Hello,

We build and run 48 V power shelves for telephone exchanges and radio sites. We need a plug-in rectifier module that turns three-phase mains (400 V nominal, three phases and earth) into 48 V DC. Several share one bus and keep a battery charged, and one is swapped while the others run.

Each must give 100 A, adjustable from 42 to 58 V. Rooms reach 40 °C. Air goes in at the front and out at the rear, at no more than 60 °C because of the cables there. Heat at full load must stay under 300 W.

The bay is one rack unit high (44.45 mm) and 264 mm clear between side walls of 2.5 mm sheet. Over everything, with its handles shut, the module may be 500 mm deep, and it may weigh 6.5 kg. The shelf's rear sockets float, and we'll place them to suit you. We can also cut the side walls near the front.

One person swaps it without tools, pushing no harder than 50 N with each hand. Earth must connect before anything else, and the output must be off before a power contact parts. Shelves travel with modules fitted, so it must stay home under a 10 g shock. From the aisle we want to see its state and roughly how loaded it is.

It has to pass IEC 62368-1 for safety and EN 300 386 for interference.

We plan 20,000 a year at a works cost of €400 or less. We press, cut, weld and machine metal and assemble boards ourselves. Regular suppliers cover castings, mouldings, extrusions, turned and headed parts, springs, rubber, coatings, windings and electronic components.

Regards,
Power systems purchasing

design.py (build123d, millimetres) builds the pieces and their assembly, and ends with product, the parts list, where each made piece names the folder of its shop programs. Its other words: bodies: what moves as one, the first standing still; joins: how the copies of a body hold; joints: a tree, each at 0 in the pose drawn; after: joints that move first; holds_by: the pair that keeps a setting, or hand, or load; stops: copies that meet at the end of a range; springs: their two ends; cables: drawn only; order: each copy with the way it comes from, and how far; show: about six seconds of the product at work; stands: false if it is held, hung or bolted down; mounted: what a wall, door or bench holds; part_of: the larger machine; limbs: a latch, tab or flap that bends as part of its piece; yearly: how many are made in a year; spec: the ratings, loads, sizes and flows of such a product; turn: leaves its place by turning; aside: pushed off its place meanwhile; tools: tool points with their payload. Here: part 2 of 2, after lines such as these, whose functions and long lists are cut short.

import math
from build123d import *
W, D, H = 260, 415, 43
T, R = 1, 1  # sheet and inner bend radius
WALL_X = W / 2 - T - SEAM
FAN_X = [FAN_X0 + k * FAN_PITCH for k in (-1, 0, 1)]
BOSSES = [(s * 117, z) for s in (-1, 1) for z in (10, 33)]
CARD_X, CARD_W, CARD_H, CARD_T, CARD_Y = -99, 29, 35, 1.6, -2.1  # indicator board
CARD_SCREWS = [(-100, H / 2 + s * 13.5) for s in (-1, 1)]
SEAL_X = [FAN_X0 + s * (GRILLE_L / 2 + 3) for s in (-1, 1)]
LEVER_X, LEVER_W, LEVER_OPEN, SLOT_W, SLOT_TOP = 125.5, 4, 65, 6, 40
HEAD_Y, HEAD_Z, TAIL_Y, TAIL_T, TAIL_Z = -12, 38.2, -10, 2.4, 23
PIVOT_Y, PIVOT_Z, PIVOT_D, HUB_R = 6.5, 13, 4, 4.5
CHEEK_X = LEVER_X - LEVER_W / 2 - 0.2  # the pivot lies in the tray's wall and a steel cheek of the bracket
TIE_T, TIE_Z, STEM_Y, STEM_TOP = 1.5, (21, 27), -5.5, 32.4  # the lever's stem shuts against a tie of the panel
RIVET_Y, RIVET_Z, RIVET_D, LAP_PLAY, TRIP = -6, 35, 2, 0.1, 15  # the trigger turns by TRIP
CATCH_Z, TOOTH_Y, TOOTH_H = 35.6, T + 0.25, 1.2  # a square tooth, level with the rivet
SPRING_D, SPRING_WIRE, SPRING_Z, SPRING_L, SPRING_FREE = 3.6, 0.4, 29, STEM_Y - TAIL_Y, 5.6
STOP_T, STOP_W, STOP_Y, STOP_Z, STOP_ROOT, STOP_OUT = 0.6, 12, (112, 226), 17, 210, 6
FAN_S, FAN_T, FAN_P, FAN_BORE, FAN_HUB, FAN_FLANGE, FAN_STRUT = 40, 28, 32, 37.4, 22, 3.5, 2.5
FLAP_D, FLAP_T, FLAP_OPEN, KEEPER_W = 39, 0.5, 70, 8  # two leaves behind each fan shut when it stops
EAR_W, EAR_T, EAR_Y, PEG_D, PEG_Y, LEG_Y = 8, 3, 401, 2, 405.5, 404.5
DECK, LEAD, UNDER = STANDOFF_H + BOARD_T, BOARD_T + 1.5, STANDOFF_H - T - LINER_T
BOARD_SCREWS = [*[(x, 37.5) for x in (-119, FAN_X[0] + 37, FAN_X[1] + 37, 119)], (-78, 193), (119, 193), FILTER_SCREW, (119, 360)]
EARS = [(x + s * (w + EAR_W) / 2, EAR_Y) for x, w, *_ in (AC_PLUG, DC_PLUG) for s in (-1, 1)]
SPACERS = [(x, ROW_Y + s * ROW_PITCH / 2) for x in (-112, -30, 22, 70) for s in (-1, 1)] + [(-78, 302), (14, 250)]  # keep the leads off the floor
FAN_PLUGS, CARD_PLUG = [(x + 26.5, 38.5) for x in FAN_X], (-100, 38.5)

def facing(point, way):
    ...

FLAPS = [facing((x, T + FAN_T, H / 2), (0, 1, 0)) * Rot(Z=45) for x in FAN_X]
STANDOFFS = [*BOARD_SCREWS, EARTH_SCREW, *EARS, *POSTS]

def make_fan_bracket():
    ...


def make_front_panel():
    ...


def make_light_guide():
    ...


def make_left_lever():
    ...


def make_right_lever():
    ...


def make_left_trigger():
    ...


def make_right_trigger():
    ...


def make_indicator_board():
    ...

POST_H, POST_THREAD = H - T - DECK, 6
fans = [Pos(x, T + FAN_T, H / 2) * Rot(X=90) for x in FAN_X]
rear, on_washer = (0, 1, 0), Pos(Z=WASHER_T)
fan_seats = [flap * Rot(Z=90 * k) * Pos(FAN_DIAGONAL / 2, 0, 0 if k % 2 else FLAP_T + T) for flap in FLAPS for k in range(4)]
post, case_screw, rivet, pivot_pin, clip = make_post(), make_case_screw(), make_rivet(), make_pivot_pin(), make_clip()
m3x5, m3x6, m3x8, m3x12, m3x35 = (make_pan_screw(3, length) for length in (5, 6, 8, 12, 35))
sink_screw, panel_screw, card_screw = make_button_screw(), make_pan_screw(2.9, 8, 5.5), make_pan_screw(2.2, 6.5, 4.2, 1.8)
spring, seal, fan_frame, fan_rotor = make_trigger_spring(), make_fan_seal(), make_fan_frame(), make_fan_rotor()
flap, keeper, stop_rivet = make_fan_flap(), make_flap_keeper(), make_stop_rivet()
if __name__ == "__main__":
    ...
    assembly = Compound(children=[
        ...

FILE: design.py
        *[Pos(*p, DECK + EAR_T) * m3x8 for p in EARS],  # Plug screw
        Location() * make_front_panel(),  # Front panel-1
        Location() * make_light_guide(),  # Light guide-1
        Pos(CARD_X, CARD_Y + CARD_T, H / 2) * Rot(X=90) * make_indicator_board(),  # Indicator board-1
        *[facing((x, CARD_Y + CARD_T, z), rear) * card_screw for x, z in CARD_SCREWS],  # Indicator screw
        Pos(-LEVER_X, 0) * make_left_lever(),  # Left lever-1

        Pos(LEVER_X, 0) * make_right_lever(),  # Right lever-1
        Pos(LAP_PLAY - LEVER_X, 0) * make_left_trigger(),  # Left trigger-1
        Pos(LEVER_X - LAP_PLAY, 0) * make_right_trigger(),  # Right trigger-1
        *[facing((s * LEVER_X, TAIL_Y, SPRING_Z), rear) * spring for s in (-1, 1)],  # Trigger spring
        *[facing((s * LEVER_X, RIVET_Y, RIVET_Z), (s, 0, 0)) * rivet for s in (-1, 1)],  # Trigger rivet
        *[facing((s * WALL_X, PIVOT_Y, PIVOT_Z), (s, 0, 0)) * pivot_pin for s in (-1, 1)],  # Pivot pin
        *[Plane((s * (CHEEK_X - T), PIVOT_Y, PIVOT_Z), (0, 0, -1), (-s, 0, 0)).location * clip for s in (-1, 1)],  # Pivot clip
        Location() * make_fan_bracket(),  # Fan bracket-1
        *[Pos(x, 0, H / 2) * Rot(X=90) * seal for x in SEAL_X],  # Fan seal
        *[place * fan_frame for place in fans],  # Fan frame
        *[place * fan_rotor for place in fans],  # Fan rotor
        *[place * flap for place in FLAPS],  # Fan flap
        *[place * Pos(Z=FLAP_T) * keeper for place in FLAPS],  # Flap keeper
        *[seat * m3x35 for seat in fan_seats],  # Fan screw
        *[facing((x, T, z), rear) * panel_screw for x, z in BOSSES],  # Panel screw
    ])


def copies(name, last, first=1):
    return [f"{name}-{k}" for k in range(first, last + 1)]


def made(folder, material, finish, **more):
    return {"folder": folder, "material": material, "finish": finish, **more}


def bought(name, material, finish, grams, **more):
    return {"bought": name, "material": material, "finish": finish, "grams": grams, **more}


def m3(male, start, end):
    return {"male": male, "d": 3, "pitch": 0.5, "from": list(start), "to": list(end)}


def put(pieces, way=(0, 0, 1), travel=50):
    return {"put": [pieces] if isinstance(pieces, str) else pieces, "from": list(way), "travel": travel}


BELOW, FORE, AFT, LEFT, RIGHT = (0, 0, -1), (0, -1, 0), (0, 1, 0), (-1, 0, 0), (1, 0, 0)
STEEL, FAN = "galvanised steel DX51D", "axial fan 40 x 28, 48 V 12 W, 30 CFM 700 Pa, PWM"
CASE_SCREW = bought("countersunk screw M3 x 6, undercut head 5.6, cross recess", "steel", "zinc steel", 0.4, threads=[m3(True, (0, 0, -0.9), (0, 0, -6))])
FETS = copies("Primary transistor", 12) + copies("Rectifier transistor", 6)
HEAVY = ["Filter choke-1", *copies("Boost choke", 3), *copies("Transformer", 3), *copies("Bulk capacitor", 6)]
BULKY = [*HEAVY, *copies("Resonant choke", 3), "Auxiliary supply-1"]
AC_PINS, DC_PINS, TAGS = [*copies("Phase pin", 3), "Earth pin-1"], copies("Minus pin", 2) + copies("Plus pin", 2), copies("Pin tag", 5)
LABELS = ["Rating label-1", "Barcode label-1", "Caution label-1"]
SIDES = [("left", -1, "Left lever-1", "Left trigger-1", 1), ("right", 1, "Right lever-1", "Right trigger-1", 2)]
LEAVES = {f"flap {k}{letter}": (k, s) for k in (1, 2, 3) for letter, s in (("a", 1), ("b", -1))}


def both(joint, angle):
    return {f"{side} {joint}": angle for side, *_ in SIDES}


product = {
    "name": "48 V 100 A telecom rectifier module",
    "yearly": 20000,
    "pieces": {
        "Tray": made("tray", STEEL, "matt zinc steel"),
        "Cover": made("cover", STEEL, "matt zinc steel"),
        "Fan bracket": made("fan_bracket", STEEL, "zinc steel"),
        "Front panel": made("front_panel", "PC-ABS V0", "black plastic"),
        "Light guide": made("light_guide", "PC", "clear"),
        "Left lever": made("left_lever", "zinc", "chrome"),
        "Right lever": made("right_lever", "zinc", "chrome"),
        "Left trigger": made("left_trigger", "zinc", "chrome"),
        "Right trigger": made("right_trigger", "zinc", "chrome"),
        "Trigger spring": made("trigger_spring", "spring steel", "zinc steel"),
        "Stop spring": made("stop_spring", "spring steel", "zinc steel"),
        "Fan flap": made("fan_flap", "silicone", "black rubber"),
        "Flap keeper": made("flap_keeper", STEEL, "zinc steel"),
        "Fan seal": made("fan_seal", "foam", "black foam"),
        "Floor seal": made("floor_seal", "foam", "black foam"),
        "Air dam": made("air_dam", "foam", "black foam"),
        "Tray liner": made("tray_liner", "PC V0", "black plastic"),
        "Cover liner": made("cover_liner", "PC V0", "black plastic"),
        "Rating label": made("rating_label", "PET", "#cfcfcb plastic"),
        "Barcode label": made("barcode_label", "PET", "white plastic"),
        "Caution label": made("caution_label", "PET", "white plastic"),
        "Main board": made("main_board", "FR4", "green"),
        "Indicator board": made("indicator_board", "FR4", "green"),
        "Heat sink": made("heat_sink", "aluminium 6063-T6", "aluminium"),
        "Thermal pad": made("thermal_pad", "silicone", "#d9a0a8 rubber"),  # ceramic-filled silicone on glass cloth
        "AC housing": made("ac_housing", "PBT-GF30 V0", "black plastic"),
        "DC housing": made("dc_housing", "PBT-GF30 V0", "black plastic"),
        "Phase pin": made("phase_pin", "brass C260", "silver"),
        "Earth pin": made("earth_pin", "brass C260", "silver"),
        "Precharge pin": made("precharge_pin", "brass C260", "silver"),
        "Plus pin": made("plus_pin", "copper", "silver"),
        "Minus pin": made("minus_pin", "copper", "silver"),
        "Pin tag": made("pin_tag", "copper", "tin"),
        "Plus busbar": made("plus_busbar", "copper", "tin"),
        "Minus busbar": made("minus_busbar", "copper", "tin"),
        "Primary transistor": bought("SiC MOSFET IMW120R060M1H, 1200 V 60 mOhm, threshold 4.5 V, for 0 and 18 V drive, TO-247, 7 W", "epoxy and copper", "black plastic", 6),

        "Rectifier transistor": bought("MOSFET IRF150P220, 150 V 2.7 mOhm, TO-247, 6 W when hot", "epoxy and copper", "black plastic", 6),
        "Filter choke": bought("common-mode choke 3 x 2 mH 12 A, 4 W", "ferrite and copper", "copper", 150),
        "Boost choke": bought("boost choke 400 uH 12 A, 6 W", "iron powder and copper", "copper", 110),
        "Resonant choke": bought("resonant choke 25 uH 8 A, 2 W", "ferrite and copper", "dark grey plastic", 35),
        "Transformer": bought("resonant transformer 2 kVA, centre-tapped, 8 W", "ferrite and copper", "#e0b030 plastic", 170),
        "Bulk capacitor": bought("electrolytic capacitor 330 uF 450 V, 35 x 30, short pins 4", "aluminium", "black plastic", 42),
        "Auxiliary supply": bought("potted converter, 200 to 1000 V in, isolated 12 V and 18 V out", "epoxy and copper", "black plastic", 50),
        "Signal header": bought("right-angle pin header 2 x 3, 2.54 pitch, one pin short", "brass in PBT", "gold", 1),  # gold pins in a black bar
        "Fan frame": bought(FAN, "PBT-GF30", "black plastic", 32),
        "Fan rotor": bought(FAN, "PBT-GF30", "dark grey plastic", 20),
        "Standoff": {"bought": "STANDOFF M3x5"},
        "Board spacer": {"bought": "FOOT 12.7x3.6"},
        "Post": bought("male-female hexagon standoff M3 x 35 + 6, 5.5 across flats", "brass", "brass", 7.8,
                       threads=[m3(True, (0, 0, 0), (0, 0, -POST_THREAD)), m3(False, (0, 0, POST_H), (0, 0, POST_H - POST_THREAD))]),
        "Cover screw": CASE_SCREW,
        "Floor screw": CASE_SCREW,
        "Rear screw": {"bought": "ISO7045 M3x5"},
        "Board screw": {"bought": "ISO7045 M3x6"},
        "Earth screw": {"bought": "ISO7045 M3x6"},
        "Sink screw": {"bought": "ISO7380 M3x8"},
        "Plug screw": {"bought": "ISO7045 M3x8"},
        "Transistor screw": {"bought": "ISO7045 M3x12"},
        "Fan screw": {"bought": "ISO7045 M3x35"},
        "Spring washer": {"bought": "DIN137 M3"},
        "Panel screw": {"bought": "TAPPING 2.9x8"},
        "Indicator screw": {"bought": "TAPPING 2.2x6.5"},
        "Trigger rivet": bought("shoulder rivet 2 x 4.2, flat head", "steel", "zinc steel", 0.2, set=True),
        "Stop rivet": bought("rivet 2.5 for a grip of 1.6, flat head", "steel", "zinc steel", 0.2, set=True),
        "Pivot pin": bought("headed pin 4 x 8.5 with a groove for a clip, greased", "steel", "zinc steel", 1),
        "Pivot clip": {"bought": "DIN6799 3.2"},
    },
    "bodies": {"case": ["Tray-1"], **{f"{side} lever": [lever, f"Trigger rivet-{k}"] for side, _, lever, _, k in SIDES},
               **{f"{side} trigger": [trigger] for side, _, _, trigger, _ in SIDES}, **{f"rotor {k}": [f"Fan rotor-{k}"] for k in (1, 2, 3)}},

    "joins": [
        *[[c, "Tray-1", "press"] for c in copies("Standoff", len(STANDOFFS))],  # clinched: the sheet flows into a groove of each
        *[[c, "Cover-1", "glue"] for c in [*LABELS, "Cover liner-1"]], ["Tray liner-1", "Tray-1", "glue"], ["Floor seal-1", "Tray liner-1", "glue"],
        *[[c, "Fan bracket-1", "glue"] for c in copies("Fan seal", 2)],
        *[[f"Trigger rivet-{k}", lever, "stake"] for _, _, lever, _, k in SIDES],
        *[[c, "Tray-1", "stake"] for c in copies("Stop rivet", 2)],
        *[[c, f"{c.split()[0]} busbar-1", "press"] for c in DC_PINS],
        *[[pin, tag, "solder"] for pin, tag in zip([*AC_PINS, "Precharge pin-1"], TAGS)],
        ["Signal header-1", "DC housing-1", "press"], ["AC housing-1", "Main board-1", "press"], ["DC housing-1", "Main board-1", "press"],
        *[[c, "Main board-1", "solder"] for c in [*FETS, *BULKY, *TAGS, "Signal header-1", "Plus busbar-1", "Minus busbar-1"]],
        *[[c, "Main board-1", "glue"] for c in [*HEAVY, *copies("Board spacer", len(SPACERS)), "Air dam-1"]],
    ],
    "joints": [
        *[{"name": f"{side} latch", "type": "hinge", "on": "case", "moves": f"{side} lever", "at": [s * LEVER_X, PIVOT_Y, PIVOT_Z], "axis": [1, 0, 0],
           "range": [0, LEVER_OPEN], "after": {f"{side} catch": TRIP}, "holds_by": [trigger, "Fan bracket-1"]} for side, s, _, trigger, _ in SIDES],
        *[{"name": f"{side} catch", "type": "hinge", "on": f"{side} lever", "moves": f"{side} trigger", "at": [s * LEVER_X, RIVET_Y, RIVET_Z],
           "axis": [1, 0, 0], "range": [0, TRIP]} for side, s, *_ in SIDES],
        *[{"name": f"fan {k}", "type": "hinge", "on": "case", "moves": f"rotor {k}", "at": [x, T + FAN_T, H / 2], "axis": [0, -1, 0]} for k, x in enumerate(FAN_X, 1)],
    ],
    "stops": [{"joint": f"{side} {joint}", "at": angle, "between": [lever, other]} for side, _, lever, trigger, _ in SIDES
              for joint, angle, other in (("latch", 0, "Front panel-1"), ("latch", LEVER_OPEN, "Tray-1"), ("catch", 0, trigger), ("catch", TRIP, trigger))],
    "springs": [{"copy": f"Trigger spring-{k}", "from": [f"{side} lever", [s * LEVER_X, STEM_Y, SPRING_Z]], "to": [f"{side} trigger", [s * LEVER_X, TAIL_Y, SPRING_Z]]}
                for side, s, _, _, k in SIDES],
    "limbs": [{"name": "stop", "of": "Stop spring-1", "box": [[WALL_X - 1, STOP_Y[0] - 1, STOP_Z - STOP_W], [W / 2 + 5, STOP_ROOT, STOP_Z + STOP_W]],
               "at": [WALL_X + STOP_T, STOP_ROOT, STOP_Z], "axis": [0, 0, 1], "range": [0, STOP_OUT]},
              *[{"name": name, "of": f"Fan flap-{k}", "box": [[-FAN_S / 2, min(s * KEEPER_W / 2, s * FAN_S / 2), -1], [FAN_S / 2, max(s * KEEPER_W / 2, s * FAN_S / 2), 1]],
               "at": list((FLAPS[k - 1] * Pos(0, s * KEEPER_W / 2, FLAP_T)).position), "axis": list(s * Plane(FLAPS[k - 1]).x_dir), "range": [0, FLAP_OPEN]}
              for name, (k, s) in LEAVES.items()]],
    "cables": [  # each is four wires, and ends in a plug on its board's header
        *[{"d": 2.4, "finish": "black plastic", "through": [["case", [x + FAN_S / 2 + 0.5, T + FAN_T - 2, H / 2], RIGHT], ["case", [*plug, DECK + 6], BELOW]]}
          for x, plug in zip(FAN_X, FAN_PLUGS)],
        {"d": 2.4, "finish": "black plastic", "through": [["case", [CARD_SCREWS[0][0], CARD_Y + CARD_T + 4, H / 2], AFT], ["case", [*CARD_PLUG, DECK + 6], BELOW]]},
    ],
    "order": [
        *[{"group": f"bank {k + 1}", "steps": [put(f"Heat sink-{k + 1}"), put(f"Thermal pad-{k + 1}", way), put(FETS[6 * k:6 * k + 6], way),
                                               *[put(copies(name, 6 * k + 6, 6 * k + 1), way) for name in ("Spring washer", "Transistor screw")]]}
          for k, way in enumerate((RIGHT, LEFT, LEFT))],
        {"group": "AC plug", "steps": [put("AC housing-1"), put(AC_PINS, AFT), put(TAGS[:4], FORE)]},
        {"group": "DC plug", "steps": [put("DC housing-1"), put([*DC_PINS, "Precharge pin-1"], AFT),
                                       put(["Plus busbar-1", "Minus busbar-1", TAGS[4], "Signal header-1"], FORE)]},
        {"group": "power board", "steps": [put("Main board-1"), *[put(f"@bank {k}") for k in (1, 2, 3)], put(copies("Sink screw", 6), BELOW),
                                           put(BULKY), put("@AC plug"), put("@DC plug"),  # then all leads are soldered, and the board is varnished
                                           put("Air dam-1"), put(copies("Board spacer", len(SPACERS)), BELOW)]},
        *[{"group": f"{side} handle", "steps": [put(lever), put(f"Trigger spring-{k}", FORE), put(trigger, FORE), put(f"Trigger rivet-{k}", (-s, 0, 0))]}
          for side, s, lever, trigger, k in SIDES],
        {"group": "fan wall", "steps": [put("Fan bracket-1"), put(copies("Fan seal", 2), FORE), *[put([f"Fan frame-{k}", f"Fan rotor-{k}"], AFT) for k in (1, 2, 3)],
                                        put(copies("Fan flap", 3), AFT), put(copies("Flap keeper", 3), AFT), put(copies("Fan screw", 12), AFT)]},
        {"group": "front", "steps": [put("Front panel-1"), put("Light guide-1", AFT), put("Indicator board-1", AFT), put(copies("Indicator screw", 2), AFT),
                                     *[{**put(f"@{side} handle", BELOW), "turn": {"at": [0, PIVOT_Y, PIVOT_Z], "axis": [1, 0, 0], "angle": 25}} for side, *_ in SIDES],
                                     {**put("@fan wall", AFT), "aside": {trigger: [0, 0, TOOTH_H + 0.1] for *_, trigger, _ in SIDES}},
                                     put(copies("Panel screw", 4), AFT)]},
        {"group": "lid", "steps": [put("Cover-1"), put("Cover liner-1", BELOW)]},
        put("Tray-1"), put("Stop spring-1", RIGHT), put(copies("Stop rivet", 2), RIGHT),
        put(copies("Standoff", len(STANDOFFS)), BELOW), put("Tray liner-1"), put("Floor seal-1"), put("@power board"), put("Spring washer-19"),
        put([*copies("Board screw", len(BOARD_SCREWS)), "Earth screw-1", *copies("Plug screw", 4), *copies("Post", 2)]),
        put("@front", FORE), put(copies("Floor screw", 4), BELOW), put("Pivot pin-1", LEFT), put("Pivot pin-2", RIGHT),
        {"put": copies("Pivot clip", 2), "path": [[0, 0, 10], [0, 15, 0], [0, 0, 30]]},
        put("@lid"),  # the four cables are plugged in before the lid goes on
        put(copies("Cover screw", 6)), put(copies("Cover screw", 9, 7), LEFT), put(copies("Cover screw", 12, 10), RIGHT),
        put(["Cover screw-13", *copies("Rear screw", 4)], AFT), put(LABELS),
    ],
    "show": [
        {"move": both("catch", TRIP), "seconds": 0.4},
        {"move": {**both("latch", LEVER_OPEN), "stop": STOP_OUT}, "seconds": 1},
        {"move": {**both("latch", 0), "stop": 0}, "seconds": 1},
        {"move": both("catch", 0), "seconds": 0.3},
        {"light": True, "seconds": 0.5},
        {"move": {**{f"fan {k}": 360 for k in (1, 2, 3)}, **dict.fromkeys(LEAVES, FLAP_OPEN)}, "seconds": 0.7},
        {"move": {f"fan {k}": 2160 for k in (1, 2, 3)}, "seconds": 2.3, "steady": True},
    ],
    "stands": False, "mounted": ["Tray-1"], "part_of": "rectifier shelf",  # the tray only lies in its bay, and the levers' studs keep it there
    "spec": {
        "volts": 400, "watts": 6240, "ip": 20,  # three phases in, for 6 kW out
        "mates": [["Fan frame-1", "fan 40"], ["Fan bracket-1", "fan 40 seat"]],
        "swap": {"pull": [0, -1, 0], "grip": "Left trigger-1", "release": "left catch", "tools": False},  # both levers are opened and pulled together
        "air": {"in": [0, -1, 0], "watts": 240, "rise": 15},
        "amps": {"Plus busbar-1": 100, "Minus busbar-1": 100, "Plus pin-1": 50, "Minus pin-1": 50, "Phase pin-1": 12, "Pin tag-1": 12},
        "live": {c: 400 for c in copies("Phase pin", 3) + TAGS[:3]},  # inside the case, the board's mains side and its 800 V link are bare too
    },
}
